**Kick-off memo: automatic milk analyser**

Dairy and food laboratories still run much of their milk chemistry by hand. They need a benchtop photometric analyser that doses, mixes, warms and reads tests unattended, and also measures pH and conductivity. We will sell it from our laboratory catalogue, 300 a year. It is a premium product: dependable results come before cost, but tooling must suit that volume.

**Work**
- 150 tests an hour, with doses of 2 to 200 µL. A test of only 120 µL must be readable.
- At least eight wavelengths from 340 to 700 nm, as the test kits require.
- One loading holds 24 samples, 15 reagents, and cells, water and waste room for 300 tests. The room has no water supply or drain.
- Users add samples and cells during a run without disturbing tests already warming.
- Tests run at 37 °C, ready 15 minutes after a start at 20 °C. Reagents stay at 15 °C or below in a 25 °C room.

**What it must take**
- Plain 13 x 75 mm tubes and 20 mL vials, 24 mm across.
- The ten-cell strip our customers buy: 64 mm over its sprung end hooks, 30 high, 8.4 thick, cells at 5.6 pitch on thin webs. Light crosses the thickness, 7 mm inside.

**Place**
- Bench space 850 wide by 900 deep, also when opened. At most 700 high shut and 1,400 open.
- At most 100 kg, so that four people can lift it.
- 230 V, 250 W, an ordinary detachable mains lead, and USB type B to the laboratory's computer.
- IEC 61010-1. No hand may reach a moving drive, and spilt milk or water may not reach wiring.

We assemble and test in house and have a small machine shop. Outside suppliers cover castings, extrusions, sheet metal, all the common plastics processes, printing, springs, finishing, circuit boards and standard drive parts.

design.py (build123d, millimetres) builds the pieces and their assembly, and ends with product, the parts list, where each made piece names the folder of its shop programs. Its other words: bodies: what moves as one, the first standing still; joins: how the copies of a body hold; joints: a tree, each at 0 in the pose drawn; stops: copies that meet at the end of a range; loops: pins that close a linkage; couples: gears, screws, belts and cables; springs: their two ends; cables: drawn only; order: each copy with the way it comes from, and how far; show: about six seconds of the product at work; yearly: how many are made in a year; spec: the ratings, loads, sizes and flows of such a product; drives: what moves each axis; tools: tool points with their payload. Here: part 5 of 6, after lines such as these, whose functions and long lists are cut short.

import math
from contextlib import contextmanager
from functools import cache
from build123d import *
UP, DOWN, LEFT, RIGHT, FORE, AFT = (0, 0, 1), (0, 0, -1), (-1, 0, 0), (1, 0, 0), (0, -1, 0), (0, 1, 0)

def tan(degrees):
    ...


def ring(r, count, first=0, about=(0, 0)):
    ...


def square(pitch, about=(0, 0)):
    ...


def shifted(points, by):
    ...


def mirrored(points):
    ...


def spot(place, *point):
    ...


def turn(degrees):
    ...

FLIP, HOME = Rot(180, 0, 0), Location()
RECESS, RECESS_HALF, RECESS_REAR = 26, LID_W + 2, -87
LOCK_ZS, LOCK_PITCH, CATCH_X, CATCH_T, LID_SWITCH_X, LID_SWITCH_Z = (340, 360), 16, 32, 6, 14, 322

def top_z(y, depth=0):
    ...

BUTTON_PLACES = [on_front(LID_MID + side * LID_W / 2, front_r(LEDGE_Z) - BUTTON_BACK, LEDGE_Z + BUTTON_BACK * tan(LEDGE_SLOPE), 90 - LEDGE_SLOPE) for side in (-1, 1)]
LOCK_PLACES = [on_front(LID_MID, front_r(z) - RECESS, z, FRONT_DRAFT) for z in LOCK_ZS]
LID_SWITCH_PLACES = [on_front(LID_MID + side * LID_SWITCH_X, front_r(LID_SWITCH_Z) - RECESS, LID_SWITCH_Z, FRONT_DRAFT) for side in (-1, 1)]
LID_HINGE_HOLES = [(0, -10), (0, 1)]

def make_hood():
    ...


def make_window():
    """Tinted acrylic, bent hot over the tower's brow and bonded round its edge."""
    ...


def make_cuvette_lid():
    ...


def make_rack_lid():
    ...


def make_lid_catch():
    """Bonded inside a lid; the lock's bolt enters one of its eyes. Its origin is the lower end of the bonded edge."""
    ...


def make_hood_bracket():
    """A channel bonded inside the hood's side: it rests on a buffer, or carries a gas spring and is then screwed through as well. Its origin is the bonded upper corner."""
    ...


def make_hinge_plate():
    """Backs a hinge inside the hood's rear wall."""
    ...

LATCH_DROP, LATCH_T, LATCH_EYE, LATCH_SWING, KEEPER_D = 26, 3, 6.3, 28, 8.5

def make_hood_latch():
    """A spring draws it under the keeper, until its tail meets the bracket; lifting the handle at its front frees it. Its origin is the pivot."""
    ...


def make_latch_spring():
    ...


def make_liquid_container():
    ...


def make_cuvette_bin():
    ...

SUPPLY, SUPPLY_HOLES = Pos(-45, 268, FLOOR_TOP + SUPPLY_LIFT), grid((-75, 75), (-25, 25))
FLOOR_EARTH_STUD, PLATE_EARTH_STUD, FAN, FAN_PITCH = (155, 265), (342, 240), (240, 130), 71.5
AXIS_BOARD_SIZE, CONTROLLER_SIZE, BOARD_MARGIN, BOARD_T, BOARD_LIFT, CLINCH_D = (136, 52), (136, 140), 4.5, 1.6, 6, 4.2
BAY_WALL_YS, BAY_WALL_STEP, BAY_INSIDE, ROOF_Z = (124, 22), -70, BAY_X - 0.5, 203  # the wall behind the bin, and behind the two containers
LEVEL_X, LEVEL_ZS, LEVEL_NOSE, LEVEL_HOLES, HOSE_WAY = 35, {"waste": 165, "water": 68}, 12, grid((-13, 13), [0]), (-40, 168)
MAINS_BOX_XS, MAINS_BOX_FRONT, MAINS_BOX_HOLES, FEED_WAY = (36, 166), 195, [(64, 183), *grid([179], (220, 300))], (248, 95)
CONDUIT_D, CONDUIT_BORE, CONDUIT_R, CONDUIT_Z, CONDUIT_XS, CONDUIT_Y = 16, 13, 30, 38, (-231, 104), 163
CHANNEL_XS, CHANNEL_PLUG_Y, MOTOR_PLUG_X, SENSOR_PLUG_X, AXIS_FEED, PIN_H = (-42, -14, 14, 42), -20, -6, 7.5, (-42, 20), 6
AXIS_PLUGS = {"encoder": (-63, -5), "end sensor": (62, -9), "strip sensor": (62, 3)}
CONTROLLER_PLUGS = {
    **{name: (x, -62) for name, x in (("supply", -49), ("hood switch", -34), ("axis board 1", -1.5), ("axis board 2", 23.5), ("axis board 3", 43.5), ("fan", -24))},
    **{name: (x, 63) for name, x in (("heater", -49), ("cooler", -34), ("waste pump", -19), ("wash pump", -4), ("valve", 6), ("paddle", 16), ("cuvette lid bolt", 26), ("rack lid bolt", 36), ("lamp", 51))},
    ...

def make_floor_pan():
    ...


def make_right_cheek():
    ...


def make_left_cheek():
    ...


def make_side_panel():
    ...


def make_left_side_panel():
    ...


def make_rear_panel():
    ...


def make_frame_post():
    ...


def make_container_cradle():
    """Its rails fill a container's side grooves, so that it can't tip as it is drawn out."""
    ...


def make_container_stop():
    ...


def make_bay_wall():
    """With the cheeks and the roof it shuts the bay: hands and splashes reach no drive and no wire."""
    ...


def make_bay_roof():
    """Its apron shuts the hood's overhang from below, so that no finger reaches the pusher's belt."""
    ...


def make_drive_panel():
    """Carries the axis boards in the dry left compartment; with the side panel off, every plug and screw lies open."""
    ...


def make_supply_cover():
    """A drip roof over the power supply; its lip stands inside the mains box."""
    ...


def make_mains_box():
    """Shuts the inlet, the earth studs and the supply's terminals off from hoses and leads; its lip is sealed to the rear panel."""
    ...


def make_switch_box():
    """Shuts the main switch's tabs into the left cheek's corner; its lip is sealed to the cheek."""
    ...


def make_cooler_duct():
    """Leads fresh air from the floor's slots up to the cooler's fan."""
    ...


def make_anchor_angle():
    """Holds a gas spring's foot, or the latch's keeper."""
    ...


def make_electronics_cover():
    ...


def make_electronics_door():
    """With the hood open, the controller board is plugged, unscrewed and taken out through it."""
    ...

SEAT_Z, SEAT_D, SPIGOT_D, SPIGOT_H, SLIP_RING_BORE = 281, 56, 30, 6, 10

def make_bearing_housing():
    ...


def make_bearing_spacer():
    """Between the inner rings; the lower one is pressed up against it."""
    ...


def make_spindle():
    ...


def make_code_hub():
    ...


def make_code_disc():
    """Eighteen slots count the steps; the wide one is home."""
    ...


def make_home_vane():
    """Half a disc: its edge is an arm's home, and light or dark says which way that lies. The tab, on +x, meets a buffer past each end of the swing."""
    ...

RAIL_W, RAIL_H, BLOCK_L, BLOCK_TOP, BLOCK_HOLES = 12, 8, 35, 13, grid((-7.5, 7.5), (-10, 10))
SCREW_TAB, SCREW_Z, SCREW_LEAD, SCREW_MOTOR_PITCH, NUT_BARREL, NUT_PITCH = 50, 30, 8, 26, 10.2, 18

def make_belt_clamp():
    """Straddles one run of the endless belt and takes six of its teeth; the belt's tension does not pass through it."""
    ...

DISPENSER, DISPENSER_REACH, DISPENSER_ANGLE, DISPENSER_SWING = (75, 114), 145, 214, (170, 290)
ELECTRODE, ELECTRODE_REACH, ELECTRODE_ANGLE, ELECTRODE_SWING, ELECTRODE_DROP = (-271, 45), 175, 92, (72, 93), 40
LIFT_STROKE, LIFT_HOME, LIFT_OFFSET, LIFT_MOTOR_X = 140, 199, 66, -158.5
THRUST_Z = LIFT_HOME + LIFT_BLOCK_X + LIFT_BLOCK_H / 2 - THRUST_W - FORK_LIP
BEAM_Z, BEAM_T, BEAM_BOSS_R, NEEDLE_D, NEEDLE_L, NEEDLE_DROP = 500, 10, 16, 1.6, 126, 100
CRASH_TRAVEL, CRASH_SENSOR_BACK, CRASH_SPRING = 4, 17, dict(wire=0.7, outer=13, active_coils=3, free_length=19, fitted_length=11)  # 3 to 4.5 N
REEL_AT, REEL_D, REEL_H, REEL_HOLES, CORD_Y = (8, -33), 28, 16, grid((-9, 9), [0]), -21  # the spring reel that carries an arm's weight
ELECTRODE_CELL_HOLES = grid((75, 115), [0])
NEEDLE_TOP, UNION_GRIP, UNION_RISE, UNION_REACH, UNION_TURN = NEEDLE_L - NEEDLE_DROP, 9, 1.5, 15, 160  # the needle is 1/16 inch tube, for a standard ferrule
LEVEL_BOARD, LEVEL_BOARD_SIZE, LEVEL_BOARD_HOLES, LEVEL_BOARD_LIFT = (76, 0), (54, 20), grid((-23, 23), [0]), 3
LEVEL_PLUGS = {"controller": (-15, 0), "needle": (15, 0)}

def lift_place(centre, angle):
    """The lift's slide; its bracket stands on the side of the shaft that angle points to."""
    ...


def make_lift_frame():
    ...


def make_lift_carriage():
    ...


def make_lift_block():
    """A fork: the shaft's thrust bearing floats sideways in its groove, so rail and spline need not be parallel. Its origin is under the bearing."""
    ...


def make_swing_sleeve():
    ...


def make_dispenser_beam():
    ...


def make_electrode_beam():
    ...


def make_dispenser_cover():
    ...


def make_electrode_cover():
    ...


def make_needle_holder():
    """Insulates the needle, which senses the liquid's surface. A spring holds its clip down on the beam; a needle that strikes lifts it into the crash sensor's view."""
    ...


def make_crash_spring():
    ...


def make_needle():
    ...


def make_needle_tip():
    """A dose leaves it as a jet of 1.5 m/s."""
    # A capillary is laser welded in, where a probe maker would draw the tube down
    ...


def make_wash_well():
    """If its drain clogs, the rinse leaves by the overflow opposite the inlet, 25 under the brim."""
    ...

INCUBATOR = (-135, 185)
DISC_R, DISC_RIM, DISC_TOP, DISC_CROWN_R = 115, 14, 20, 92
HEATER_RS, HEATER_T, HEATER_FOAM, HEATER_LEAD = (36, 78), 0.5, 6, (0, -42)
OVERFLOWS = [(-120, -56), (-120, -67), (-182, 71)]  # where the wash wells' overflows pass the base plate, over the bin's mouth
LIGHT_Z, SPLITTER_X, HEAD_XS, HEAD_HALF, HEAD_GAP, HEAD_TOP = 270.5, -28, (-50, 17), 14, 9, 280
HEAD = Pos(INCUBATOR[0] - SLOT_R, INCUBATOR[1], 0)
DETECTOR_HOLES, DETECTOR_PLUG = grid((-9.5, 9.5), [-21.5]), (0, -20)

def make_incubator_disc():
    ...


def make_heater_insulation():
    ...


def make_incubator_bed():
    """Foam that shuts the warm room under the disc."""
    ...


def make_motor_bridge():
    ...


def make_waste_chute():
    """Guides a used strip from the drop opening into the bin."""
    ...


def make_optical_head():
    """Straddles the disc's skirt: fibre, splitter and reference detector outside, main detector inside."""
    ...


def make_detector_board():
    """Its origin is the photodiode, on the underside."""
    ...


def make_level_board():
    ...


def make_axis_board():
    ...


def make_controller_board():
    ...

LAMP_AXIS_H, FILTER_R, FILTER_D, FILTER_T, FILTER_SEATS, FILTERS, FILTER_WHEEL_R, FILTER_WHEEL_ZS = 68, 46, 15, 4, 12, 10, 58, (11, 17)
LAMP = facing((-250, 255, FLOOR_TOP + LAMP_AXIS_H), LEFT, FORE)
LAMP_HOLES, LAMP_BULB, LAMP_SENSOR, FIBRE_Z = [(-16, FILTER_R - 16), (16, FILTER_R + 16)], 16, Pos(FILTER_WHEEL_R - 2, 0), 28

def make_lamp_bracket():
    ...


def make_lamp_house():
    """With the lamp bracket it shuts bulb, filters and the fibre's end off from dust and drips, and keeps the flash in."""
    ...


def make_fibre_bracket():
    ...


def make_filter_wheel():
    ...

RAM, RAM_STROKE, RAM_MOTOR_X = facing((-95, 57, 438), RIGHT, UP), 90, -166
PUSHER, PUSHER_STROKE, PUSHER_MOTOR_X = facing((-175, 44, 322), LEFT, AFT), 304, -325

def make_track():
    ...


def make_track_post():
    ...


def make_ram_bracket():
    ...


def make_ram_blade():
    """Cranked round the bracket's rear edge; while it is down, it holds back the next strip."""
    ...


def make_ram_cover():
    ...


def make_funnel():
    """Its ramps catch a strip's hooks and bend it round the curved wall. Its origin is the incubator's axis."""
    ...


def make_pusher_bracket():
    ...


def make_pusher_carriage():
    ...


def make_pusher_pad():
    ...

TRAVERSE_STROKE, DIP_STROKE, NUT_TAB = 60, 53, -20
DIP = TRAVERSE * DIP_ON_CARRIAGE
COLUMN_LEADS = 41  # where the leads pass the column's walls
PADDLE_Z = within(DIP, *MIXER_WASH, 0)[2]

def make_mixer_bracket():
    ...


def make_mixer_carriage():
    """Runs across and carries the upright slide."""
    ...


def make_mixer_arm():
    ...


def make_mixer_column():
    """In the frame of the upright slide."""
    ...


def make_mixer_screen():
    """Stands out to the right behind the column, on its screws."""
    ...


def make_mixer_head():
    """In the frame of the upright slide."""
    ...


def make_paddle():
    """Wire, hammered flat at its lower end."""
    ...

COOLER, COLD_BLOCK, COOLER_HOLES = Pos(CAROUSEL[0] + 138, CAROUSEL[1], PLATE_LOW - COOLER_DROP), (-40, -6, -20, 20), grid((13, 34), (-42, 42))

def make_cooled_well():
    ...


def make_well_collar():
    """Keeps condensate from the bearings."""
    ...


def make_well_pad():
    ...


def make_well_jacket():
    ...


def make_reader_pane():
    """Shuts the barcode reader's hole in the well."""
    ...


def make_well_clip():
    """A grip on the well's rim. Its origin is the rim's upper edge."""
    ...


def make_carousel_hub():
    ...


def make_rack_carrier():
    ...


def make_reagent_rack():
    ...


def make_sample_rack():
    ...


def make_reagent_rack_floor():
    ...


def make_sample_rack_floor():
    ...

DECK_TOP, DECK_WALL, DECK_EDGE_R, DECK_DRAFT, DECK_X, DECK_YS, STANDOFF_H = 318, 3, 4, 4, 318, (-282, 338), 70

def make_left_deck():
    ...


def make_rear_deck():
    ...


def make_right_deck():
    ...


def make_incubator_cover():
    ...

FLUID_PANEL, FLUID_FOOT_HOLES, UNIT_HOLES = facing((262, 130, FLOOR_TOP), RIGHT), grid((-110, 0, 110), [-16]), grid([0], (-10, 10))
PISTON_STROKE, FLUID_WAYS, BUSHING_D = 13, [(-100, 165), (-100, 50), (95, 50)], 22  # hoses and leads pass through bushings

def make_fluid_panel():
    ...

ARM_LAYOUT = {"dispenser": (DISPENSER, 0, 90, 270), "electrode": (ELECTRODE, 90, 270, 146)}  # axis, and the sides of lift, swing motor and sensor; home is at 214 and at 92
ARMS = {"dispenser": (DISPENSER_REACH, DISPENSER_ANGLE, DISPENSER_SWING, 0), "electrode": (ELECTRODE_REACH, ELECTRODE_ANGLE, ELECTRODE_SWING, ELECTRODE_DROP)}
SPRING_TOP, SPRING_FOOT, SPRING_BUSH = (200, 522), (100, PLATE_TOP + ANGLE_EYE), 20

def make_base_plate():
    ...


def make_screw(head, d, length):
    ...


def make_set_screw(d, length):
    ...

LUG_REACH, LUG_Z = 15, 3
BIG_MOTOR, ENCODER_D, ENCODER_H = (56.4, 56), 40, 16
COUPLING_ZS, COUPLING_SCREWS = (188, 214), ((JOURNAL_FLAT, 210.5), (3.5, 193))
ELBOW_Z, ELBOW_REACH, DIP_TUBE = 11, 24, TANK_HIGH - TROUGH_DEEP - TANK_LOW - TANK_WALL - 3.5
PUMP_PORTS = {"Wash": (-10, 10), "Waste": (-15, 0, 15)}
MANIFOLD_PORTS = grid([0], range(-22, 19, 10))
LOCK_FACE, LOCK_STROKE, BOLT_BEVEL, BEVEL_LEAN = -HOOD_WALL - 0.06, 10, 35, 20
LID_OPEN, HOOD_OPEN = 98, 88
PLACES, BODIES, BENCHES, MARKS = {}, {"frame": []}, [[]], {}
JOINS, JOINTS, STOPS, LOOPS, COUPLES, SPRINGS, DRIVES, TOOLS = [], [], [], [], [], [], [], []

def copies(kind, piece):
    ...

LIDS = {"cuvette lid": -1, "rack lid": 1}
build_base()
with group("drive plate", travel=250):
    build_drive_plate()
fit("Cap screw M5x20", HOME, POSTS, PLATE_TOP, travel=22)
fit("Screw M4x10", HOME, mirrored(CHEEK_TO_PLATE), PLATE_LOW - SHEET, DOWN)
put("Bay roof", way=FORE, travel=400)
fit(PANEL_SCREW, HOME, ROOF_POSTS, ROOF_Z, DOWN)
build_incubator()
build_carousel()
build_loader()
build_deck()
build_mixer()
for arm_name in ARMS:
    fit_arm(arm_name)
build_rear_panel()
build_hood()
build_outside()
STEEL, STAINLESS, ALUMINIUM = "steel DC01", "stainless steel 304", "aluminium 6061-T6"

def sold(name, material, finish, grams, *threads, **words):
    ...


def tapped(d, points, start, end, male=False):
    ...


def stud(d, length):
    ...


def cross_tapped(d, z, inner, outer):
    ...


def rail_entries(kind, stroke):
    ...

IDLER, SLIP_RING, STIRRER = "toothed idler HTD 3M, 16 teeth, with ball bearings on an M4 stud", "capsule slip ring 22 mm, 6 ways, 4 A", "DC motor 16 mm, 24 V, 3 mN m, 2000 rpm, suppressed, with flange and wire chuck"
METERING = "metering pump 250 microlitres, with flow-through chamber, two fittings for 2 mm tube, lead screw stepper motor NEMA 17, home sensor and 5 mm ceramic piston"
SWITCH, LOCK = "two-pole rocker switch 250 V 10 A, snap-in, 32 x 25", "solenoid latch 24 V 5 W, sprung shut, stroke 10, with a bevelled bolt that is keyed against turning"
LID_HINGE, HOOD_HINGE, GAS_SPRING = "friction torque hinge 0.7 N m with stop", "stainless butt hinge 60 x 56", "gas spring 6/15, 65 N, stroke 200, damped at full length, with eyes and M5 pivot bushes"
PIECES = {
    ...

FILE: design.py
    **rail_entries("Lift", LIFT_STROKE),
    **rail_entries("Ram", RAM_STROKE),
    **rail_entries("Pusher", PUSHER_STROKE),
    **rail_entries("Traverse", TRAVERSE_STROKE),
    **rail_entries("Dip", DIP_STROKE),
    "Home sensor": sold("slotted photo sensor 5 V, home switch, with 3-pin socket", "PBT", "black plastic", 3),
    "Coupling": sold("bellows coupling 30 x 26, bores 8 and 20", "aluminium", "aluminium", 35, *[cross_tapped(4, z, r, 15) for r, z in COUPLING_SCREWS]),
    "Slip ring case": sold(SLIP_RING, "PC", "black plastic", 12),
    "Slip ring core": sold(SLIP_RING, "PC", "black plastic", 5),
    "Heater": sold("foil heater 24 V 60 W with thermistor, thermostat and thermal fuse", "silicone", "#b5482a rubber", 12),
    "Cooler": sold("Peltier cooler 24 V 60 W with cold block, thermistor, heat sink and fan", "aluminium", "aluminium", 620, tapped(4, COOLER_HOLES, 0, -8)),
    "Gap pad": sold("thermal gap pad 34 x 40 x 3, 6 W/mK, soft, self-adhesive", "silicone", "grey rubber", 9),
    "Barcode reader": sold("fixed barcode reader 5 V 1 W", "zinc", "black paint", 110),
    "Strip": sold("ten-cell cuvette strip, bent in its slot", "acrylic", "clear", 5, prop=True),
    "Strip pack": sold("pack of 18 ten-cell cuvette strips", "acrylic", "#e9dfe0 plastic", 110, prop=True),
    "Reagent vial": sold("reagent vial 20 mL, filled", "HDPE", "white plastic", 25, prop=True),
    "Sample tube": sold("sample tube 13 x 75, filled", "PS", "clear", 7, prop=True),
    "Filter": sold("interference filter 15 x 4, one of 340 to 700 nm", "glass", "#7a3f9a plastic", 1.8),
    "Beam splitter": sold("fused silica beam splitter plate 10 x 10 x 1", "glass", "clear", 0.22),
    "Hole plug": sold("light-tight ribbed hole plug 16", "LDPE", "black plastic", 0.7),
    "Fibre ferrule": sold("end ferrule M5 of a silica light guide, with collimator", "brass", "brass", 7, stud(5, 5)),
    "Flash lamp": sold("xenon flash lamp module 24 V 5 W", "aluminium", "black paint", 190, tapped(3, shifted(LAMP_HOLES, (0, -FILTER_R)), 0, -6)),
    "Stirrer": sold(STIRRER, "steel", "zinc steel", 22),
    "Stirrer shaft": sold(STIRRER, "stainless steel 303", "stainless steel", 1.2),
    "Electrode cell": sold("pH and conductivity unit 24 V 6 W: flow cell, electrodes, peristaltic pump, two fittings for 2 mm tube, RS-485, brass inserts", "acrylic", "clear", 180, tapped(3, ELECTRODE_CELL_HOLES, 0, 6)),
    "Drain barb": sold("hose barb 4 mm, bulkhead, M5 x 20 with sealing coat", "stainless steel 316", "stainless steel", 4, stud(5, 20)),
    "Hose barb": sold("hose barb 4 mm, M5 x 10 with sealing coat", "stainless steel 316", "stainless steel", 3, stud(5, 10)),
    "Drain spigot": sold("flanged hose spigot 4 mm, for bonding", "PVC", "grey plastic", 0.4),
    "Drain coupling": sold("clip hose coupling with elbow and shut-off, for 4 x 6 hose", "PP", "#d8c860 plastic", 5),
    "Suction coupling": sold("clip hose coupling with elbow and dip tube, for 4 x 6 hose", "PP", "#d8c860 plastic", 7),
    "Filler plug": sold("snap-in plug 30 with pull tab", "LDPE", "white plastic", 3),
    "Panel bushing": sold("snap-in cable bushing 22, for 2 mm sheet", "PA6", "black plastic", 1.2),
    "Plate bushing": sold("snap-in cable bushing 22, for 10 mm plate", "PA6", "black plastic", 2),
    **{arm + " reel": sold(f"constant force spring reel {newtons} N, 200 of steel cord with hook", "steel", "zinc steel", 30, tapped(3, REEL_HOLES, 0, 6)) for arm, newtons in (("Dispenser", 5), ("Electrode", 8))},
    "Metering pump": sold(METERING, "aluminium", "aluminium", 480, tapped(4, UNIT_HOLES, 0, 8)),
    "Metering piston": sold(METERING, "ceramic", "white plastic", 18),
    "Valve": sold("three-way solenoid valve 24 V 3 W, two barbs for 4 x 6 hose and a fitting for 2 mm tube", "PPS-GF40", "black plastic", 60, tapped(4, UNIT_HOLES, 0, 8)),
    "Wash pump": sold("diaphragm liquid pump 24 V 4 W, 300 mL/min, with relief valve at 1.5 bar, barbs for 4 x 6 hose", "PP", "grey plastic", 130, tapped(4, UNIT_HOLES, 0, 8)),
    "Waste pump": sold("twin-head diaphragm liquid pump 24 V 10 W, 2 x 600 mL/min, two inlets and one outlet with relief valve and pressure switch, barbs for 4 x 6 hose", "PP", "grey plastic", 190, tapped(4, UNIT_HOLES, 0, 8)),
    "Water filter": sold("inline water filter 20 micron with bracket, barbs for 4 x 6 hose", "PP", "white plastic", 25, tapped(4, UNIT_HOLES, 0, 7)),
    "Water manifold": sold("manifold with four barbs for 4 x 6 hose", "PP", "white plastic", 13, tapped(4, UNIT_HOLES, 0, 7)),
    "Drain manifold": sold("manifold with four barbs for 4 x 6 hose and a fitting for 2 mm tube", "PP", "white plastic", 16, tapped(4, UNIT_HOLES, 0, 7)),
    "Power supply": sold("enclosed switching power supply 100 to 240 V in, 24 V 350 W out, at least 85% efficient", "aluminium", "aluminium", 760, tapped(4, SUPPLY_HOLES, 0, 7)),
    "Fan": sold("fan 80 x 25, 24 V 2.4 W", "PBT", "black plastic", 75, tapped(4, square(FAN_PITCH), 0, 25)),
    "Mains inlet": sold("appliance inlet IEC C14 with fuse and mains filter, snap-in", "PA6", "black plastic", 25),
    "USB socket": sold("USB type B panel socket, snap-in", "PA6", "black plastic", 6),
    "Main switch": sold(SWITCH, "PA6", "black plastic", 11),
    "Rocker": sold(SWITCH, "PA6", "black plastic", 2),
    "Hood switch": sold("magnetic reed safety switch 24 V", "ABS", "black plastic", 10),
    "Lid switch": sold("magnetic reed safety switch 24 V, two contacts, with brass inserts", "ABS", "black plastic", 4, tapped(3, mirrored([(LOCK_PITCH / 2, 0)]), LOCK_FACE, LOCK_FACE - 5)),
    "Lid button": sold("push button 12 mm with status lamp and dished bezel, snap-in", "PC", "#d4d4cf plastic", 4),
    "Lid lock": sold(LOCK, "steel", "zinc steel", 28, tapped(3, mirrored([(LOCK_PITCH / 2, 0)]), LOCK_FACE, LOCK_FACE - 4)),
    "Lock bolt": sold(LOCK, "steel", "zinc steel", 9),
    "Lid hinge base": sold(LID_HINGE, "zinc", "black paint", 28, tapped(3, LID_HINGE_HOLES, -RECESS, 5 - RECESS)),
    "Lid hinge leaf": sold(LID_HINGE, "zinc", "black paint", 15),
    "Hood hinge": sold(HOOD_HINGE, STAINLESS, "stainless steel", 36),
    "Hood hinge leaf": sold(HOOD_HINGE, STAINLESS, "stainless steel", 27),
    "Gas spring": sold(GAS_SPRING, "steel", "black paint", 130),
    "Gas spring rod": sold(GAS_SPRING, "steel", "chrome", 66),
    "Spring pivot": sold(GAS_SPRING, "steel", "zinc steel", 10, tapped(5, [(0, 0)], -SPRING_BUSH / 2, SPRING_BUSH / 2)),
    "Spring post": sold("post for tension springs, M3, 12.5 high", "stainless steel 303", "stainless steel", 1, stud(3, 2.8)),
    "Latch pivot": sold("shoulder screw 6 x 3.4, M5", "stainless steel 303", "stainless steel", 3.5, stud(5, 8)),
}

# ---- Cables and hoses
#
# Rails: mains 100 to 240 V, 3 A, from the fused inlet through the two-pole switch to the supply, inside the mains box, the conduit and the switch box.
#   The inlet's earth has a stud to itself on the rear panel. Supply, floor, left cheek and base plate each have a lead to a further stud there.
#   24 V, 14.6 A from the supply to the controller board, by two cores of 1.5 mm2. There: 5 V, 1 A (converter) and 3.3 V, 0.3 A (regulator).
#   Every 24 V feed that leaves it is fused, 0.5 to 4 A.
#   Logic rail 24 V, 0.3 A, never switched, to all three axis boards: their processors, sensors and the encoder stay awake when a guard opens.
#   Drive rail 24 V, 1 A, to the first two drivers of axis board 1, for the covered incubator and filter wheel: its relay's coil runs through the hood switch.
#   Guarded rail 24 V, 4 A, to the other ten drivers and the paddle motor, which move all that a hand reaches through a lid: its relay's coil runs through
#   both lid switches and the hood switch. A transistor behind each relay starts the rail softly, and cuts it if the contact sticks.
#   A lid's bolt is drawn only once these axes are parked on their home sensors, which watch them until the rail is back.
# Steppers: one driver of 2 A rms, 2.8 A peak each, on the axis boards in the order of CHANNELS; each home sensor goes to the plug beside its motor's.
#   The incubator's encoder goes to axis board 1; the strip sensor and the pusher's end sensor go to axis board 3.
# Low-side switches on the controller: heater 2.5 A (through the slip ring), cooler 2.5 A, both pumps, valve, paddle motor and both lid bolts.
#   The fan runs from 24 V; the flash lamp takes 24 V and a trigger; the pH and conductivity unit 24 V and the RS-485 bus.
# Inputs of the controller: both detectors, the level board on the dispenser's arm (5 V), both crash sensors, the thermistors (in the heater's and cooler's cables),
#   both lid buttons, the lid switches' second contacts, waste full, water low, the waste pump's pressure switch (in its cable; it tells
#   of an unclipped container), the barcode reader and USB.
# Each pin-out on the controller has a plug series and pin count of its own, so a swapped lead does no harm.
# Water: dip tube, filter, wash pump, valve. At rest the valve feeds the manifold and the three wash wells, and shuts the metering chamber;
#   switched, it sends the pump's water through the chamber and the needle, 1.5 mL a second.
# Waste: wash wells and the flow cell (drawn through by its own pump), manifold, the waste pump's first head, container.
#   The cooled well's condensate has the second head to itself, so no waste can back up into it.
#   Each wash well's overflow falls by its own hose into the cuvette bin, which holds more than the water container.
# The heater's thermistor has two more fine wires beside the heater's, from the foil to the slip ring
# Cable ties, hose clips, edge trim on the sheets' notches and the insulated receptacles on the mains tabs are left out

CHANNELS = ["incubator", "filter wheel", "mixer traverse", "mixer lift", "dispenser swing", "dispenser lift", "electrode swing", "electrode lift", "metering piston", "carousel", "ram", "pusher"]
HOME_SENSORS = ["filter wheel", "carousel", "incubator", "dispenser swing", "dispenser lift", "electrode swing", "electrode lift", "end", "pusher", "ram", "mixer traverse", "mixer lift"]
MAINS = {"live": ((3, "#6a4428 rubber"), 1), "neutral": ((3, "#3060b0 rubber"), -1)}
EARTH, CORD = (3, "#7aa83a rubber"), (0.8, "stainless steel")
MAIN_FEED = (7, "#a02820 rubber")  # sheathed, 2 x 1.5 mm2, 90 C
FINE = (1.5, "grey rubber")  # one to three fine cores
FEED, POWER, LEAD = (5, "#a02820 rubber"), (4, "black rubber"), (3, "grey rubber")  # sheathed, with two to six cores
FIBRE, HOSE, PROBE_TUBE = (3, "#d87820 rubber"), (6, "#e4e8ea rubber"), (2, "#e4e8ea rubber")  # the hose's bore is 4, the tube's 1


def in_conduit(lane, front, rear):
    """One of the five cores, from y = front in the switch box to y = rear in the mains box."""
    (left, right), (side, up) = CONDUIT_XS, ring(3, 5, 90)[lane]
    y, z = CONDUIT_Y - side, CONDUIT_Z + up
    return [(left + side, front, z), (left + side, y, z, CONDUIT_R - side), (right + side, y, z, CONDUIT_R + side), (right + side, rear, z)]


LOOP_ZS = [87, 91, 95, 99]  # where the four lanes of an arm's shaft join the frame
FIBRE_X, FIBRE_BEND = -341.5, 30  # the light guide, a bundle of 0.125 silica fibres, lies in one U of its least lasting radius

# The corners of each way through the frame; a fourth number is that corner's radius
ROUTES = {
    "live to switch": [(-304.5, -228, 85), (-304.5, -243, 39), *in_conduit(4, -243, 262), (123, 298, 50), (123, 298, 88)],
    "neutral to switch": [(-315.5, -228, 85), (-315.5, -250, 35), *in_conduit(3, -250, 240), (137, 298, 50), (137, 298, 88)],
    "live to supply": [(-304.5, -214, 95), (-304.5, -229, 39), *in_conduit(2, -236, 305)],
    "neutral to supply": [(-315.5, -214, 95), (-315.5, -222, 39), *in_conduit(1, -229, 295)],
    "earth to stud": [(130, 285, 92), (98, 285, 75), (98, 339, 75)],
    "earth to floor": [(155, 300, 20), (155, 300, 75), (155, 339, 75)],
    "earth to cheek": [(-217, -232, 70), *in_conduit(0, -232, 265), (66, 265, 75), (66, 339, 75)],
    "earth to supply": [(82, 285, 39), (82, 285, 75), (82, 339, 75)],
    "earth to plate": [(342, 275, 227), (342, 275, 160), (310, 275, 160), (310, 339, 160)],
    "supply": [(88, 248, 39), (88, *FEED_WAY), (195, *FEED_WAY), (203, 297, 170), (203, 297, 260), (195, 297, 350)],
    "axis board 1": [(-310, -55, 85), (-310, -15, 85), (-310, -15, 250), (-310, 310, 250), (242, 310, 250), (242, 310, 350)],
    "axis board 2": [(-300, -55, 140), (-300, -55, 225), (-350, -55, 225), (-350, 335, 225), (267, 335, 225), (267, 280, 225), (267, 280, 350)],
    "axis board 3": [(-295, -60, 195), (-295, -60, 225), (-295, -90, 225), (-60, -90, 225), (-60, 45, 225), (-60, 45, 190), (-60, 280, 190), (-60, 280, 220), (285, 280, 220), (285, 280, 350)],
    "incubator motor": [(-135, 155, 105), (-350, 155, 105), (-350, 155, 45), (-350, -50, 45)],
    "filter wheel motor": [(-205, 330, 85), (-350, 330, 85), (-350, 330, 35), (-350, -50, 35), (-350, -50, 75), (-350, -80, 75), (-350, -80, 45)],
    "mixer traverse motor": [(125, 255, 280), (125, 255, 245), (-5, 255, 245), (-5, -15, 245), (-75, -15, 245), (-75, -45, 245), (-75, -45, 215), (-295, -45, 215), (-295, -45, 75), (-295, -110, 75), (-295, -110, 45)],
    "mixer lift motor": [(185, 305, 390), (185, 305, 220), (120, 305, 220), (120, 335, 220), (-350, 335, 220), (-350, -175, 220), (-350, -175, 45), (-350, -135, 45)],
    "dispenser swing motor": [(75, 270, 285), (75, 270, 245), (-60, 270, 245), (-60, 310, 245), (-315, 310, 245), (-315, -20, 245), (-315, -20, 100), (-315, -50, 100)],
    "dispenser lift motor": [(190, 145, 85), (250, 145, 85), (250, -40, 85), (250, -40, 215), (-80, -40, 215), (-80, -80, 215), (-300, -80, 215), (-300, -80, 100)],
    "electrode swing motor": [(-270, 20, 285), (-270, 20, 250), (-240, 20, 250), (-240, -105, 250), (-320, -105, 250), (-320, -105, 100)],
    "electrode lift motor": [(-300, 155, 85), (-350, 155, 85), (-350, 25, 85), (-350, 25, 55), (-300, 25, 55), (-300, -135, 55), (-300, -135, 100)],
    "metering piston motor": [(325, 85, 55), (325, -15, 55), (260, -15, 55), (260, -15, 215), (-265, -15, 215), (-265, -15, 155), (-305, -15, 155), (-305, -50, 155)],
    "carousel motor": [(225, 90, 285), (225, 90, 250), (75, 90, 250), (75, 55, 250), (-70, 55, 250), (-70, -40, 250), (-70, -40, 215), (-70, -85, 215), (-300, -85, 215), (-300, -115, 215), (-300, -115, 155), (-300, -80, 155)],
    "ram motor": [(-165, 5, 270), (-165, -40, 270), (-80, -40, 270), (-80, -40, 210), (-80, 13, 210), (-25, 5, 210), (-25, 35, 210), (-25, 35, 180), (-60, 35, 180), (-60, 35, 225), (-180, 35, 225), (-180, -75, 225), (-295, -75, 225), (-295, -75, 195), (-295, -110, 195), (-295, -110, 155)],
    "pusher motor": [(-75, -255, 290), (-75, -255, 250), (-75, 60, 250), (5, 60, 250), (5, 90, 250), (5, 90, 195), (5, 30, 195), (5, 30, 225), (5, -95, 225), (-225, -95, 225), (-225, -135, 225), (-295, -135, 225), (-295, -135, 155)],
    "filter wheel sensor": [(-262, 130, 85), (-262, 130, 65), (-355, 130, 65), (-355, -95, 65), (-355, -95, 45)],
    "carousel sensor": [(75, -170, 215), (-205, -170, 215), (-205, -90, 215), (-295, -90, 215), (-295, -115, 215), (-295, -115, 155), (-295, -95, 155)],
    "incubator sensor": [(-135, 330, 215), (-350, 330, 215), (-350, -65, 215), (-305, -65, 215), (-305, -65, 45)],
    "dispenser swing sensor": [(75, 10, 220), (-215, 10, 220), (-215, 10, 200), (-300, 10, 200), (-300, 10, 140), (-300, -65, 140), (-300, -65, 100)],
    "dispenser lift sensor": [(130, 220, 200), (130, 220, 160), (-350, 220, 160), (-350, -95, 160), (-350, -95, 100)],
    "electrode swing sensor": [(-330, 85, 220), (-345, 85, 220), (-345, 55, 220), (-325, 55, 220), (-325, -120, 220), (-295, -120, 220), (-295, -120, 100)],
    "electrode lift sensor": [(-350, 100, 200), (-350, -150, 200), (-295, -150, 200), (-295, -150, 100)],
    "pusher sensor": [(-215, -255, 265), (-215, -145, 265), (-320, -145, 265), (-320, -145, 155), (-320, -175, 155), (-285, -175, 155), (-285, -150, 155)],
    "end sensor": [(-245, 45, 265), (-245, -140, 265), (-320, -140, 265), (-320, -140, 165), (-290, -140, 165), (-290, -160, 165)],
    "strip sensor": [(-190, 105, 345), (-190, 75, 345), (-190, 75, 245), (-190, -100, 245), (-315, -100, 245), (-315, -100, 180), (-315, -160, 180)],
    "encoder": [(-245, 185, 115), (-245, 130, 115), (-350, 130, 115), (-350, -35, 115), (-290, -35, 115), (-290, -35, 60)],
    "ram sensor": [(-80, 0, 255), (10, 0, 255), (10, 85, 255), (10, 85, 210), (10, -95, 210), (-220, -95, 210), (-220, -95, 185), (-220, -125, 185), (-250, -125, 185), (-250, -125, 225), (-295, -125, 225), (-295, -125, 155)],
    "mixer traverse sensor": [(75, 295, 260), (-85, 295, 260), (-85, 330, 260), (-255, 330, 260), (-255, 285, 260), (-255, 285, 170), (-355, 285, 170), (-355, 285, 70), (-355, -120, 70), (-355, -120, 45)],
    "mixer lift sensor": [(175, 305, 370), (175, 305, 260), (155, 305, 260), (155, 335, 260), (-315, 335, 260), (-315, -140, 260), (-315, -140, 220), (-315, -170, 220), (-315, -170, 45), (-315, -150, 45)],
    "metering sensor": [(320, 100, 125), (320, -20, 125), (230, -20, 125), (230, -20, 215), (-220, -20, 215), (-220, -20, 175), (-305, -20, 175), (-305, -45, 175), (-305, -45, 155), (-305, -65, 155)],
    "paddle": [(180, 305, 380), (180, 275, 380), (180, 275, 475), (260, 275, 475)],
    "heater": [(-135, 330, 305), (-135, 330, 270), (165, 330, 270), (165, 280, 270), (195, 280, 270), (195, 280, 475)],
    "cooler": [(270, -20, 215), (350, -20, 215), (350, 285, 215), (210, 285, 215), (210, 285, 475)],
    "reader": [(245, 15, 270), (245, 15, 300), (245, 80, 300), (245, 80, 245), (155, 80, 245), (155, 285, 245), (185, 285, 245), (185, 285, 415)],
    "lamp": [(-180, 255, 130), (-180, 255, 220), (-180, 285, 220), (185, 285, 220), (185, 315, 220), (295, 315, 220), (295, 315, 475)],
    "main detector": [(-210, 185, 250), (-210, 215, 250), (-250, 215, 250), (-250, 305, 250), (-60, 305, 250), (-60, 285, 250), (175, 285, 250), (175, 285, 480), (305, 285, 480), (305, 285, 460)],
    "reference detector": [(-270, 155, 250), (-300, 155, 250), (-300, 260, 250), (-300, 260, 210), (-300, 335, 210), (305, 335, 210), (305, 315, 210), (305, 315, 445)],
    "valve": [(330, 135, 160), (330, 135, 225), (330, 270, 225), (250, 270, 225), (250, 315, 225), (250, 315, 475)],
    "wash pump": [(275, 185, 70), (275, 220, 70), (240, 220, 70), (240, 220, 225), (240, 285, 225), (240, 285, 475)],
    "waste pump": [(280, 230, 70), (240, 230, 70), (240, 230, 225), (195, 230, 225), (195, 315, 225), (225, 315, 225), (225, 315, 475)],
    "fan": [(180, 330, 160), (180, 330, 215), (220, 330, 215), (220, 285, 215), (220, 285, 350)],
    "USB": [(130, 270, 150), (130, 270, 225), (185, 270, 225), (185, 300, 225), (185, 300, 400)],
    "hood switch": [(-310, -115, 255), (-270, -115, 255), (-270, -55, 255), (-300, -55, 255), (-300, 310, 255), (175, 310, 255), (175, 310, 357), (210, 310, 357)],
    "cuvette lid button": [(185, 320, 490), (185, 290, 490), (185, 290, 445)],
    "rack lid button": [(170, 315, 490), (170, 315, 460), (215, 315, 460), (215, 315, 430), (185, 315, 430)],
    "cuvette lid switch": [(175, 310, 490), (175, 310, 425), (230, 310, 425), (230, 310, 395)],
    "rack lid switch": [(175, 295, 490), (175, 295, 395), (245, 295, 395)],
    "cuvette lid bolt": [(185, 305, 490), (185, 305, 445), (270, 305, 445), (270, 305, 475)],
    "rack lid bolt": [(175, 300, 490), (175, 300, 440), (280, 300, 440), (280, 300, 475)],
    "waste level": [(35, 50, 165), (35, 50, 205), (260, 50, 205), (260, 320, 205), (260, 315, 355), (260, 315, 390), (280, 320, 390), (305, 320, 390)],
    "water level": [(175, 120, 70), (255, 120, 70), (255, 120, 180), (255, 320, 180), (280, 320, 180), (280, 320, 375), (305, 320, 375)],
    "dispenser crash": [(20, 125, LOOP_ZS[3]), (20, 125, 220), (20, 235, 220), (295, 235, 220), (295, 320, 220), (305, 320, 220), (305, 320, 420)],
    "electrode crash": [(-306, 50, LOOP_ZS[3]), (-345, 50, 95), (-345, 50, 225), (-345, 160, 225), (-345, 180, 220), (-345, 305, 220), (-215, 305, 225), (-215, 320, 225), (255, 320, 225), (255, 315, 355), (255, 315, 405), (280, 320, 405), (305, 320, 405)],
    "level": [(15, 130, LOOP_ZS[1]), (15, 130, 225), (15, 225, 225), (235, 225, 225), (235, 320, 225), (235, 315, 355), (235, 315, 395), (235, 320, 432), (305, 320, 432)],
    "electrode supply": [(-306, 60, LOOP_ZS[1]), (-350, 60, 100), (-350, 335, 100), (-350, 335, 215), (295, 335, 215), (295, 320, 215), (295, 320, 355), (305, 320, 355)],
    "electrode bus": [(-306, 55, LOOP_ZS[2]), (-345, 55, 105), (-345, 55, 215), (-345, 265, 215), (290, 265, 215), (290, 280, 215), (290, 280, 360), (290, 320, 360), (305, 320, 360)],
    "light guide": [(FIBRE_X, *spot(place, *point)[1:], FIBRE_BEND) for place, point in ((LAMP, (0, FILTER_R, 0)), (HEAD, (0, 0, LIGHT_Z)))],
    "water in": [(100, 55, 165), (100, 55, 90), (225, 55, 90), (225, 0, 90), (285, 0, 90), (285, 55, 90), (285, 55, 25), (285, 155, 25)],
    "filtered water": [(280, 155, 180), (280, 115, 180), (280, 115, 220), (280, 175, 220)],
    "pumped water": [(280, 195, 220), (230, 195, 220), (230, 140, 220), (270, 140, 220)],
    "water to wells": [(270, 130, 205), (270, 80, 205), (315, 80, 205), (315, 80, 65), (315, 120, 65)],
    "valve to piston": [(270, 105, 155), (310, 105, 155), (310, 85, 155)],
    "probe tube": [(25, 135, LOOP_ZS[0]), (25, 135, 220), (25, 200, 220), (285, 200, 220), (285, 85, 220)],
    "flow cell drain": [(-302, 65, LOOP_ZS[0]), (-325, 65, 100), (-325, 65, 215), (-325, -10, 215), (320, -10, 215), (320, 35, 215), (320, 35, 145)],
    "rinse 1": [(-15, 65, 280), (40, 65, 280), (40, 25, 280), (0, 25, 280), (0, 85, 280), (0, 85, 175), (0, 45, 175), (250, 45, 175), (250, 45, 215), (325, 45, 215), (325, 45, 75), (325, 120, 75)],
    "rinse 2": [(30, 250, 280), (30, 250, 215), (30, 200, 215), (210, 200, 215), (210, 250, 215), (315, 250, 215), (315, 250, 85), (315, 120, 85)],
    "rinse 3": [(-290, 285, 280), (-245, 285, 280), (-245, 285, 200), (-245, 170, 200), (-190, 130, 225), (-195, 45, 225), (180, 45, 225), (180, 120, 225), (315, 120, 225), (315, 120, 95)],
    "drain 1": [(-45, 30, 185), (210, 30, 185), (210, 70, 185), (250, 70, 185), (250, 70, 115), (250, -5, 115), (315, -5, 115), (315, 35, 115)],
    "drain 2": [(30, 185, 195), (30, 55, 195), (225, 55, 195), (225, -5, 195), (225, -5, 125), (315, -5, 125), (315, 35, 125)],
    "drain 3": [(-275, 220, 170), (-275, 145, 170), (-275, 145, 135), (-60, 145, 135), (-60, 45, 135), (250, 45, 135), (250, -5, 135), (315, -5, 135), (315, 35, 135)],
    "overflow 1": [(-75, 3, 289), (-75, -56, 283), (*OVERFLOWS[0], 278)],
    "overflow 2": [(31, 100, 289), (-62, -67, 285), (*OVERFLOWS[1], 278)],
    "overflow 3": [(-262, 135, 289), (-235, 71, 283), (*OVERFLOWS[2], 274)],
    "condensate": [(15, -50, 210), (220, -50, 210), (220, 245, 210), (280, 245, 210)],
    "suction": [(325, 35, 105), (325, 35, 220), (325, 215, 220), (280, 215, 220)],
    "waste out": [(-40, 65, 165), (120, 65, 165), (120, 65, 225), (120, 190, 225), (240, 190, 225), (240, 230, 225), (280, 230, 225)],
}


def place_of(copy):
    kind, number = copy.rsplit("-", 1)
    return PLACES[kind][int(number) - 1]


def run(body, place, *points):
    return [(body, spot(place, *point)) for point in points]


def socket(copy, point, way, body="frame"):
    """A cable's end on a part, and the straight of its plug."""
    return run(body, place_of(copy), point, Vector(*point) + Vector(*way) * 3)


def plug(copy, at, high=0):
    return socket(copy, (*at, BOARD_T + high), UP)


def controller(name, high=0):
    return plug("Controller board-1", CONTROLLER_PLUGS[name], high)


def channel(name, x):
    number, slot = divmod(CHANNELS.index(name), len(CHANNEL_XS))
    return plug(f"Axis board-{number + 1}", (CHANNEL_XS[slot] + x, CHANNEL_PLUG_Y))


PADDLE_LOOP = [(NUT_TAB + 20, -45, 70), (COLUMN_LEADS - 3, -45, 70), (COLUMN_LEADS - 3, 0, 70)]  # slack for the mixer's dip


def from_column(z, lane):
    """Out of the mixer's column, and in a hanging loop to the electronics cover."""
    x, y, _ = spot(DIP, COLUMN_LEADS, -44, z)
    riser, low, high = 138 - 7 * lane, DECK_TOP + 14 + 7 * lane, 370 + 10 * lane
    loop = run("frame", HOME, (x, y, low), (riser, 305, low), (riser, 305, high), (155, 305, high))
    return [*run("mixer traverse", DIP, (COLUMN_LEADS, -44, z)), *loop]


def motor_end(name):
    copy = next(entry["by"][0] for entry in DRIVES if entry["joint"] == name)
    if name == "metering piston":
        return socket(copy, (0, -55, 42), UP)
    if name == "mixer lift":
        return run("mixer traverse", DIP, (SCREW_TAB + 23, 0, SCREW_Z + 22), (COLUMN_LEADS, 0, SCREW_Z + 22)) + from_column(40, 2)
    side, length = {"incubator": BIG_MOTOR, "mixer traverse": (35.2, 28)}.get(name, (42.3, 48))
    return socket(copy, (0, -side / 2 - 2.5, 1 - length), DOWN) if name in ("incubator", "pusher", "ram", "mixer traverse") else socket(copy, (0, -side / 2 - 5, 4 - length), FORE)


def sensor_end(name):
    copy = f"Home sensor-{HOME_SENSORS.index(name) + 1}"
    if name == "mixer lift":
        return run("mixer traverse", DIP, (43, -3.5, 12)) + from_column(12, 0)
    if name == "ram":
        return run("frame", place_of(copy), (11, 3.5, 12), (11, 120, 12), (11, 123, 12))
    return socket(copy, *{"mixer traverse": ((11, -3.5, 12), FORE), "pusher": ((11, 0, 16), UP), "end": ((11, 0, 16), UP)}.get(name, ((13, 0, 12), RIGHT)))


SHAFT_LANES = [(0, 1.8), (0, -1.8), (1.7, 0), (-1.7, 0)]
SHAFT_EXITS = {"dispenser": 1, "electrode": -1}  # along the arm or against it: away from the lift's frame


def down_shaft(name, lane, start):
    """From inside an arm's cover down its hollow shaft, and to the frame in a slack loop that lies level with the middle of the stroke."""
    out, (dx, dy), low = SHAFT_EXITS[name], SHAFT_LANES[lane], THRUST_Z - BEAM_Z - 11
    side, high = 7 if lane % 2 == 0 else -7, 22 + 3 * (lane // 2)
    inside = on_arm(name, (36, side, high), (20, side, high), (dx, dy, high), (dx, dy, low + out * dx))
    free = [(body, [*point, 0]) for body, point in on_arm(name, (18 * out, 2 * dy, low + 2 * out * dx))]
    loop = Pos(*ARM_LAYOUT[name][0], LOOP_ZS[lane]) * turn(ARMS[name][1] + 90 - 90 * out)
    return [*start, *inside, *free, *run("frame", loop, (60, 12 + 3 * out * dy, 0), (60, -25, 0), (57, -25, 0))]


def on_arm(name, *points, body=" arm"):
    return run(name + body, place_of(name.capitalize() + " beam-1"), *points)


def crash_lead(name):
    back, side = ARMS[name][0] - CRASH_SENSOR_BACK, -17 if name == "electrode" else -7
    return down_shaft(name, 3, on_arm(name, (back, 0, BEAM_T + 8), (back, 0, 25), *[(x, side, 25) for x in (back - 12, 50)]))


def from_union(name):
    """The tube, from its seat in a needle's elbow."""
    return run(name + " probe", place_of(f"Elbow union-{list(ARMS).index(name) + 1}"), (UNION_REACH - UNION_GRIP, 0, UNION_RISE), (UNION_REACH + 6, 0, UNION_RISE))


def level_plug(name):
    return run("dispenser arm", place_of("Level board-1"), *[(*LEVEL_PLUGS[name], z) for z in (BOARD_T, 9)])


def round_hood(lane, place, *start):
    """From a part in the hood's front along that, under the top to the hinge, and in a slack loop into the electronics cover."""
    start = run("hood", place, *start)
    (x0, y0, _), low, far = start[-1][1], 250 + 5 * lane, 320 - 5 * lane
    along = [(far, y, top_z(y) - 12) for y in (-292, -100, 100, far)]
    way = [(x0, y0, low), (x0 + 45, -304, low), (far, -298, low), *along, (110, *along[-1][1:])]
    return [*start, *run("hood", HOME, *way), *run("frame", HOME, (110, far - 25, 445), (142, far, 445), (142, far, 490), (155, far, 490))]


def foil_wire(side):
    """From the slip ring's core along the disc's groove, and down to the heater."""
    place, sunk = Pos(*INCUBATOR, SEAT_Z) * Pos(0.8 * side, 0), DISC_TOP - 1.2
    return run("incubator", place, (0, -5, sunk), (*HEATER_LEAD, sunk), (*HEATER_LEAD, 0))


def reel_cord(name):
    (centre, side, *_), drop = ARM_LAYOUT[name], ARMS[name][3]
    slide = lift_place(centre, side) * Pos(0, CORD_Y, BLOCK_TOP + 1)
    return run("frame", slide, (REEL_AT[0] - 7.2, 0, 0)), run(name + " lift", slide, (-13 - drop, 0, 0))


def tank_hose(copy, body):
    """Along the trough, in a slack loop behind the container, and through the bay wall."""
    coupling, y, (dx, z) = place_of(copy), BAY_WALL_YS[1] - 9, HOSE_WAY
    loop = run("frame", Pos(coupling.position.X, y), (0, 0, 40), (dx, 0, 40), (dx, 0, z), (dx, 22, z), (dx, 25, z))
    return run(body, coupling, (0, ELBOW_REACH, ELBOW_Z), (0, y - coupling.position.Y, ELBOW_Z)) + loop


def lug(name):
    return socket(MARKS[name + " earth"], (0, LUG_REACH, LUG_Z), AFT)


def barb(copy):
    return socket(copy, (0, 0, 12), UP)


def port(kind, number):
    return socket(f"{kind} manifold-1", (*MANIFOLD_PORTS[number], 28), UP)


def pump_port(kind, number):
    return socket(f"{kind} pump-1", (PUMP_PORTS[kind][number], 36, 18), AFT)


ENDS = {
    **{name + " to switch": (core, socket("Main switch-1", (5.5 * side, 0, -25.5), DOWN), socket("Mains inlet-1", (7 * side, 3, -31), DOWN)) for name, (core, side) in MAINS.items()},
    **{name + " to supply": (core, socket("Main switch-1", (5.5 * side, 10, -25.5), DOWN), socket("Power supply-1", (107.5, 32 + 5 * side, 12), RIGHT)) for name, (core, side) in MAINS.items()},
    "earth to stud": (EARTH, socket("Mains inlet-1", (0, 7, -31), DOWN), lug("rear inlet")),
    "earth to supply": (EARTH, socket("Power supply-1", (107.5, 17, 12), RIGHT), lug("rear supply")),
    **{"earth to " + name: (EARTH, lug(name), lug("rear " + name)) for name in ("floor", "cheek", "plate")},
    "supply": (MAIN_FEED, socket("Power supply-1", (107.5, -20, 12), RIGHT), controller("supply")),
    **{f"axis board {k}": (FEED, plug(f"Axis board-{k}", AXIS_FEED), controller(f"axis board {k}")) for k in (1, 2, 3)},
    **{name + " motor": (POWER, motor_end(name), channel(name, MOTOR_PLUG_X)) for name in CHANNELS},
    **{name + " sensor": (LEAD, sensor_end(name), channel(name, SENSOR_PLUG_X)) for name in HOME_SENSORS if name in CHANNELS},
    "end sensor": (LEAD, sensor_end("end"), plug("Axis board-3", AXIS_PLUGS["end sensor"])),
    "strip sensor": (LEAD, socket("Strip sensor-1", (-5, 0, 8), LEFT), plug("Axis board-3", AXIS_PLUGS["strip sensor"])),
    "encoder": (LEAD, socket("Incubator stepper-1", (-ENCODER_D / 2 - 5, 0, -BIG_MOTOR[1] - 6), LEFT), plug("Axis board-1", AXIS_PLUGS["encoder"])),
    "metering sensor": (LEAD, socket("Metering pump-1", (15, 10, 42), UP), channel("metering piston", SENSOR_PLUG_X)),
    "paddle": (POWER, [*run("mixer lift", DIP, (NUT_TAB + 26, 0, PADDLE_Z - 8), (NUT_TAB + 26, 0, PADDLE_Z - 34)), *run("mixer traverse", DIP, *PADDLE_LOOP, (COLUMN_LEADS - 3, 0, 38)), *from_column(30, 1)], controller("paddle")),
    "heater": (POWER, run("frame", Pos(*INCUBATOR, 307.5), (0, 11, 0), (0, 112, 0), (0, 115, 0)), controller("heater")),
    **{"heater " + name: (FINE, foil_wire(side), []) for name, side in (("feed", -1), ("return", 1))},
    "cooler": (POWER, socket("Cooler-1", (14, 50, -5), AFT), controller("cooler")),
    "reader": (POWER, socket("Barcode reader-1", (15, 19, 30), AFT), controller("reader")),
    "lamp": (POWER, socket("Flash lamp-1", (0, 0, -46), DOWN), controller("lamp")),
    "main detector": (LEAD, plug("Detector board-1", DETECTOR_PLUG), controller("main detector")),
    "reference detector": (LEAD, plug("Detector board-2", DETECTOR_PLUG), controller("reference detector")),
    "valve": (POWER, socket("Valve-1", (0, 0, 46), UP), controller("valve")),
    **{name: (POWER, socket(f"{name.capitalize()}-1", (0, -58, 16), FORE), controller(name)) for name in ("wash pump", "waste pump")},
    "fan": (POWER, socket("Fan-1", (-40, 30, 15), LEFT), controller("fan")),
    "USB": (POWER, socket("USB socket-1", (0, 0, -18), DOWN), controller("USB")),
    "hood switch": (POWER, socket("Hood switch-1", (0, 14, 12), AFT), controller("hood switch")),
    **{name + " button": (POWER, round_hood(k, BUTTON_PLACES[k], (0, 0, -20)), controller(name + " button")) for k, name in enumerate(LIDS)},
    **{name + " switch": (POWER, round_hood(2 + 3 * k, LID_SWITCH_PLACES[k], (0, 0, LOCK_FACE - 7), (0, 0, LOCK_FACE - 22)), controller(name + " switch")) for k, name in enumerate(LIDS)},
    **{name + " bolt": (POWER, round_hood(3 + k, LOCK_PLACES[k] * Pos(8 * k - 4, 0), (0, 0, LOCK_FACE - 16), (0, 0, LOCK_FACE - 28)), controller(name + " bolt")) for k, name in enumerate(LIDS)},
    **{name + " level": (LEAD, socket(f"Level switch-{k}", (0, 0, 10), UP), controller(name + " level")) for k, name in enumerate(LEVEL_ZS, 1)},
    **{name + " crash": (FINE, crash_lead(name), controller(name + " crash", PIN_H)) for name in ARMS},
    "needle": (FINE, on_arm("dispenser", *[(DISPENSER_REACH, y, 15.5) for y in (-NEEDLE_D / 2, -8)], body=" probe") + on_arm("dispenser", (DISPENSER_REACH - 32, -8, 19)), level_plug("needle")),
    "level": (FINE, down_shaft("dispenser", 1, level_plug("controller")), controller("level", PIN_H)),
    **{"electrode " + name: (FINE, down_shaft("electrode", lane, on_arm("electrode", (55, y, z))), plug("Controller board-1", shifted([CONTROLLER_PLUGS["electrode"]], (0, pin))[0])) for name, lane, y, z, pin in (("supply", 1, -7, 22, -2.5), ("bus", 2, 7, 26, 2.5))},
    **{name + " cord": (CORD, *reel_cord(name)) for name in ARMS},
    "light guide": (FIBRE, socket("Fibre ferrule-1", (0, 0, 20), UP), socket("Fibre ferrule-2", (0, 0, 20), UP)),
    "water in": (HOSE, tank_hose("Suction coupling-1", "water container"), socket("Water filter-1", (0, -32, 21), FORE)),
    "filtered water": (HOSE, socket("Water filter-1", (0, 32, 21), AFT), pump_port("Wash", 0)),
    "pumped water": (HOSE, pump_port("Wash", 1), socket("Valve-1", (5, 22, 8), AFT)),
    "water to wells": (HOSE, socket("Valve-1", (-5, 22, 8), AFT), port("Water", 0)),
    "valve to piston": (PROBE_TUBE, socket("Valve-1", (-18, 0, 8), LEFT), socket("Metering pump-1", (0, 45, 36), UP)),
    "probe tube": (PROBE_TUBE, down_shaft("dispenser", 0, from_union("dispenser") + on_arm("dispenser", (LEVEL_BOARD[0], 10, 30))), socket("Metering pump-1", (0, 62, 21), AFT)),
    "electrode tube": (PROBE_TUBE, from_union("electrode"), on_arm("electrode", (137, 8, 40), (142, 8, 40))),
    "flow cell drain": (PROBE_TUBE, down_shaft("electrode", 0, on_arm("electrode", (50, 7, 20))), port("Drain", 4)),
    **{f"rinse {k}": (HOSE, barb(f"Hose barb-{2 * k - 1}"), port("Water", k)) for k in (1, 2, 3)},
    **{f"overflow {k}": (HOSE, barb(f"Hose barb-{2 * k}"), barb(f"Drain barb-{k + 3}")) for k in (1, 2, 3)},
    **{f"drain {k}": (HOSE, barb(f"Drain barb-{k}"), port("Drain", k)) for k in (1, 2, 3)},
    "condensate": (HOSE, barb("Drain spigot-1"), pump_port("Waste", 2)),
    "suction": (HOSE, port("Drain", 0), pump_port("Waste", 0)),
    "waste out": (HOSE, tank_hose("Drain coupling-1", "waste container"), pump_port("Waste", 1)),
}


def cable(kind, corners):
    """Straight between the corners, and round each with a radius of three diameters or more; from a corner of radius 0 it hangs free."""
    d, finish = kind
    points, radii = [Vector(*point[:3]) for _, point in corners], [point[3] if point[3:] else 5 * math.ceil(0.6 * d) for _, point in corners]
    legs = [b - a for a, b in zip(points, points[1:])]
    ways = [leg.normalized() for leg in legs]
    wanted = [0, *[max(2, r * tan(a.get_angle(b) / 2)) for a, b, r in zip(ways, ways[1:], radii[1:])], 0]
    room = [1, *[min(1, (leg.length - 0.2) / (a + b + 0.01)) for leg, a, b in zip(legs, wanted, wanted[1:])], 1]
    through = []
    for k, (body, _) in enumerate(corners):
        reach, before, after = wanted[k] * min(room[k : k + 2]), ways[max(k - 1, 0)], ways[min(k, len(ways) - 1)]
        for point, way in [(points[k] - before * reach, before), (points[k] + after * reach, after)][reach < 0.5 : 2 if radii[k] else 1]:
            through.append([body, [round(v, 1) + 0 for v in point], [round(v, 2) + 0 for v in way]])
    return {"d": d, "finish": finish, "through": through}


def laid(name, start, end):
    """A plug's straight runs on to the first corner."""
    way = [("frame", corner) for corner in ROUTES.get(name, [])]
    return [*(start[:-1] if way else start), *way, *(end[:-1] if way else end)[::-1]]


CABLES = [cable(kind, laid(name, start, end)) for name, (kind, start, end) in ENDS.items()]

DRAWING, DOSING, MEASURING = 270 - DISPENSER_ANGLE, 185 - DISPENSER_ANGLE, 78.5 - ELECTRODE_ANGLE
SHOW = [
    {"move": {"latch": LATCH_SWING}, "seconds": 0.2},
    {"move": {"hood": HOOD_OPEN}, "seconds": 1},
    {"move": {"carousel": -91.4, "dispenser swing": DRAWING, "pusher": -30, "ram": -RAM_STROKE}, "seconds": 1},
    {"move": {"dispenser lift": -130, "pusher": 0, "ram": 0}, "seconds": 0.9},
    {"move": {"metering piston": PISTON_STROKE, "incubator": -40.6}, "seconds": 0.5},
    {"move": {"dispenser lift": 0}, "seconds": 0.5},
    {"move": {"dispenser swing": DOSING, "electrode swing": MEASURING, "mixer traverse": -TRAVERSE_STROKE}, "seconds": 0.6},
    {"move": {"dispenser lift": -124, "electrode lift": -72, "mixer lift": -DIP_STROKE}, "seconds": 0.5},
    {"move": {"metering piston": 0, "paddle": 1440, "filter wheel": 360}, "seconds": 0.6, "steady": True},
    {"move": {"dispenser lift": 0, "electrode lift": 0, "mixer lift": 0}, "seconds": 0.5},
    {"move": {"dispenser swing": 0, "electrode swing": 0, "mixer traverse": 0, "incubator": -160, "carousel": 0}, "seconds": 0.9},
]

# Through each needle, from its tube to its tip
FLOWS = [{"of": "water", "bar": 1.5, "in": spot(needle, 0, 0, NEEDLE_L - 1), "out": spot(needle, 0, 0, 1), "bore": 0.45} for needle in PLACES["Needle"]]

if __name__ == "__main__":
    assembly = Compound(children=[
        *copies("Hood", make_hood()),  # Hood
        *copies("Left deck", make_left_deck()),  # Left deck
        *copies("Rear deck", make_rear_deck()),  # Rear deck
        *copies("Right deck", make_right_deck()),  # Right deck
        *copies("Dispenser cover", make_dispenser_cover()),  # Dispenser cover
        *copies("Electrode cover", make_electrode_cover()),  # Electrode cover
        *copies("Ram cover", make_ram_cover()),  # Ram cover
        *copies("Cuvette lid", make_cuvette_lid()),  # Cuvette lid
        *copies("Rack lid", make_rack_lid()),  # Rack lid
        *copies("Incubator cover", make_incubator_cover()),  # Incubator cover
        *copies("Reagent rack", make_reagent_rack()),  # Reagent rack
        *copies("Sample rack", make_sample_rack()),  # Sample rack
        *copies("Reagent rack floor", make_reagent_rack_floor()),  # Reagent rack floor
        *copies("Sample rack floor", make_sample_rack_floor()),  # Sample rack floor
        *copies("Window", make_window()),  # Window
        *copies("Reader pane", make_reader_pane()),  # Reader pane
        *copies("Liquid container", make_liquid_container()),  # Liquid container
        *copies("Cuvette bin", make_cuvette_bin()),  # Cuvette bin
        *copies("Floor pan", make_floor_pan()),  # Floor pan
        *copies("Left cheek", make_left_cheek()),  # Left cheek
        *copies("Right cheek", make_right_cheek()),  # Right cheek
        *copies("Side panel", make_side_panel()),  # Side panel
        *copies("Rear panel", make_rear_panel()),  # Rear panel
        *copies("Container cradle", make_container_cradle()),  # Container cradle
        *copies("Container stop", make_container_stop()),  # Container stop
        *copies("Electronics cover", make_electronics_cover()),  # Electronics cover
        *copies("Fluid panel", make_fluid_panel()),  # Fluid panel
        *copies("Bay wall", make_bay_wall()),  # Bay wall
        *copies("Supply cover", make_supply_cover()),  # Supply cover
        *copies("Cooler duct", make_cooler_duct()),  # Cooler duct
        *copies("Electronics door", make_electronics_door()),  # Electronics door
        *copies("Left side panel", make_left_side_panel()),  # Left side panel
        *copies("Bay roof", make_bay_roof()),  # Bay roof
        *copies("Drive panel", make_drive_panel()),  # Drive panel
        *copies("Hood bracket", make_hood_bracket()),  # Hood bracket
        *copies("Hinge plate", make_hinge_plate()),  # Hinge plate
        *copies("Anchor angle", make_anchor_angle()),  # Anchor angle
        *copies("Lift frame", make_lift_frame()),  # Lift frame
        *copies("Lift carriage", make_lift_carriage()),  # Lift carriage
        *copies("Motor bridge", make_motor_bridge()),  # Motor bridge
        *copies("Lamp bracket", make_lamp_bracket()),  # Lamp bracket
        *copies("Fibre bracket", make_fibre_bracket()),  # Fibre bracket
        *copies("Hood latch", make_hood_latch()),  # Hood latch
        *copies("Code disc", make_code_disc()),  # Code disc
        *copies("Waste chute", make_waste_chute()),  # Waste chute
        *copies("Track", make_track()),  # Track
        *copies("Ram bracket", make_ram_bracket()),  # Ram bracket
        *copies("Ram blade", make_ram_blade()),  # Ram blade
        *copies("Pusher bracket", make_pusher_bracket()),  # Pusher bracket
        *copies("Pusher carriage", make_pusher_carriage()),  # Pusher carriage
        *copies("Mixer bracket", make_mixer_bracket()),  # Mixer bracket

        *copies("Mixer carriage", make_mixer_carriage()),  # Mixer carriage
        *copies("Mixer arm", make_mixer_arm()),  # Mixer arm
        *copies("Rack carrier", make_rack_carrier()),  # Rack carrier
        *copies("Home vane", make_home_vane()),  # Home vane
        *copies("Needle", make_needle()),  # Needle
        *copies("Needle tip", make_needle_tip()),  # Needle tip
        *copies("Paddle", make_paddle()),  # Paddle
        *copies("Crash spring", make_crash_spring()),  # Crash spring
        *copies("Latch spring", make_latch_spring()),  # Latch spring
        *copies("Spindle", make_spindle()),  # Spindle
        *copies("Swing sleeve", make_swing_sleeve()),  # Swing sleeve
        *copies("Base plate", make_base_plate()),  # Base plate
        *copies("Frame post", make_frame_post()),  # Frame post
        *copies("Track post", make_track_post()),  # Track post
        *copies("Bearing housing", make_bearing_housing()),  # Bearing housing
        *copies("Code hub", make_code_hub()),  # Code hub
        *copies("Lift block", make_lift_block()),  # Lift block
        *copies("Dispenser beam", make_dispenser_beam()),  # Dispenser beam
        *copies("Electrode beam", make_electrode_beam()),  # Electrode beam
        *copies("Carousel hub", make_carousel_hub()),  # Carousel hub
        *copies("Incubator disc", make_incubator_disc()),  # Incubator disc
        *copies("Optical head", make_optical_head()),  # Optical head
        *copies("Filter wheel", make_filter_wheel()),  # Filter wheel
        *copies("Cooled well", make_cooled_well()),  # Cooled well
        *copies("Wash well", make_wash_well()),  # Wash well
        *copies("Needle holder", make_needle_holder()),  # Needle holder
        *copies("Mixer column", make_mixer_column()),  # Mixer column
        *copies("Mixer screen", make_mixer_screen()),  # Mixer screen
        *copies("Mixer head", make_mixer_head()),  # Mixer head
        *copies("Funnel", make_funnel()),  # Funnel
        *copies("Pusher pad", make_pusher_pad()),  # Pusher pad
        *copies("Lid catch", make_lid_catch()),  # Lid catch
        *copies("Belt clamp", make_belt_clamp()),  # Belt clamp
        *copies("Well clip", make_well_clip()),  # Well clip
        *copies("Well collar", make_well_collar()),  # Well collar
        *copies("Heater insulation", make_heater_insulation()),  # Heater insulation
        *copies("Incubator bed", make_incubator_bed()),  # Incubator bed
        *copies("Well pad", make_well_pad()),  # Well pad
        *copies("Well jacket", make_well_jacket()),  # Well jacket
        *copies("Mains box", make_mains_box()),  # Mains box
        *copies("Switch box", make_switch_box()),  # Switch box
        *copies("Bearing spacer", make_bearing_spacer()),  # Bearing spacer
        *copies("Lamp house", make_lamp_house()),  # Lamp house
        *copies("Level board", make_level_board()),  # Level board
        *copies("Detector board", make_detector_board()),  # Detector board
        *copies("Axis board", make_axis_board()),  # Axis board
        *copies("Controller board", make_controller_board()),  # Controller board
        *copies("Screw M3x6", make_screw("button", 3, 6)),  # Screw M3x6
        *copies("Screw M3x8", make_screw("button", 3, 8)),  # Screw M3x8
        *copies("Screw M3x10", make_screw("button", 3, 10)),  # Screw M3x10
        *copies("Screw M3x14", make_screw("button", 3, 14)),  # Screw M3x14
        *copies("Screw M4x8", make_screw("button", 4, 8)),  # Screw M4x8
        *copies("Screw M4x10", make_screw("button", 4, 10)),  # Screw M4x10
        *copies("Screw M4x12", make_screw("button", 4, 12)),  # Screw M4x12
        *copies("Screw M4x16", make_screw("button", 4, 16)),  # Screw M4x16
        *copies("Screw M4x20", make_screw("button", 4, 20)),  # Screw M4x20
        *copies("Screw M4x25", make_screw("button", 4, 25)),  # Screw M4x25
        *copies("Cap screw M5x10", make_screw("cap", 5, 10)),  # Cap screw M5x10
        *copies("Cap screw M5x20", make_screw("cap", 5, 20)),  # Cap screw M5x20
        *copies("Set screw M3, thread lock", make_set_screw(3, 4)),  # Set screw M3, thread lock
        *copies("Set screw M4, thread lock", make_set_screw(4, 10)),  # Set screw M4, thread lock
        *copies("Needle screw", make_set_screw(3, 6)),  # Needle screw
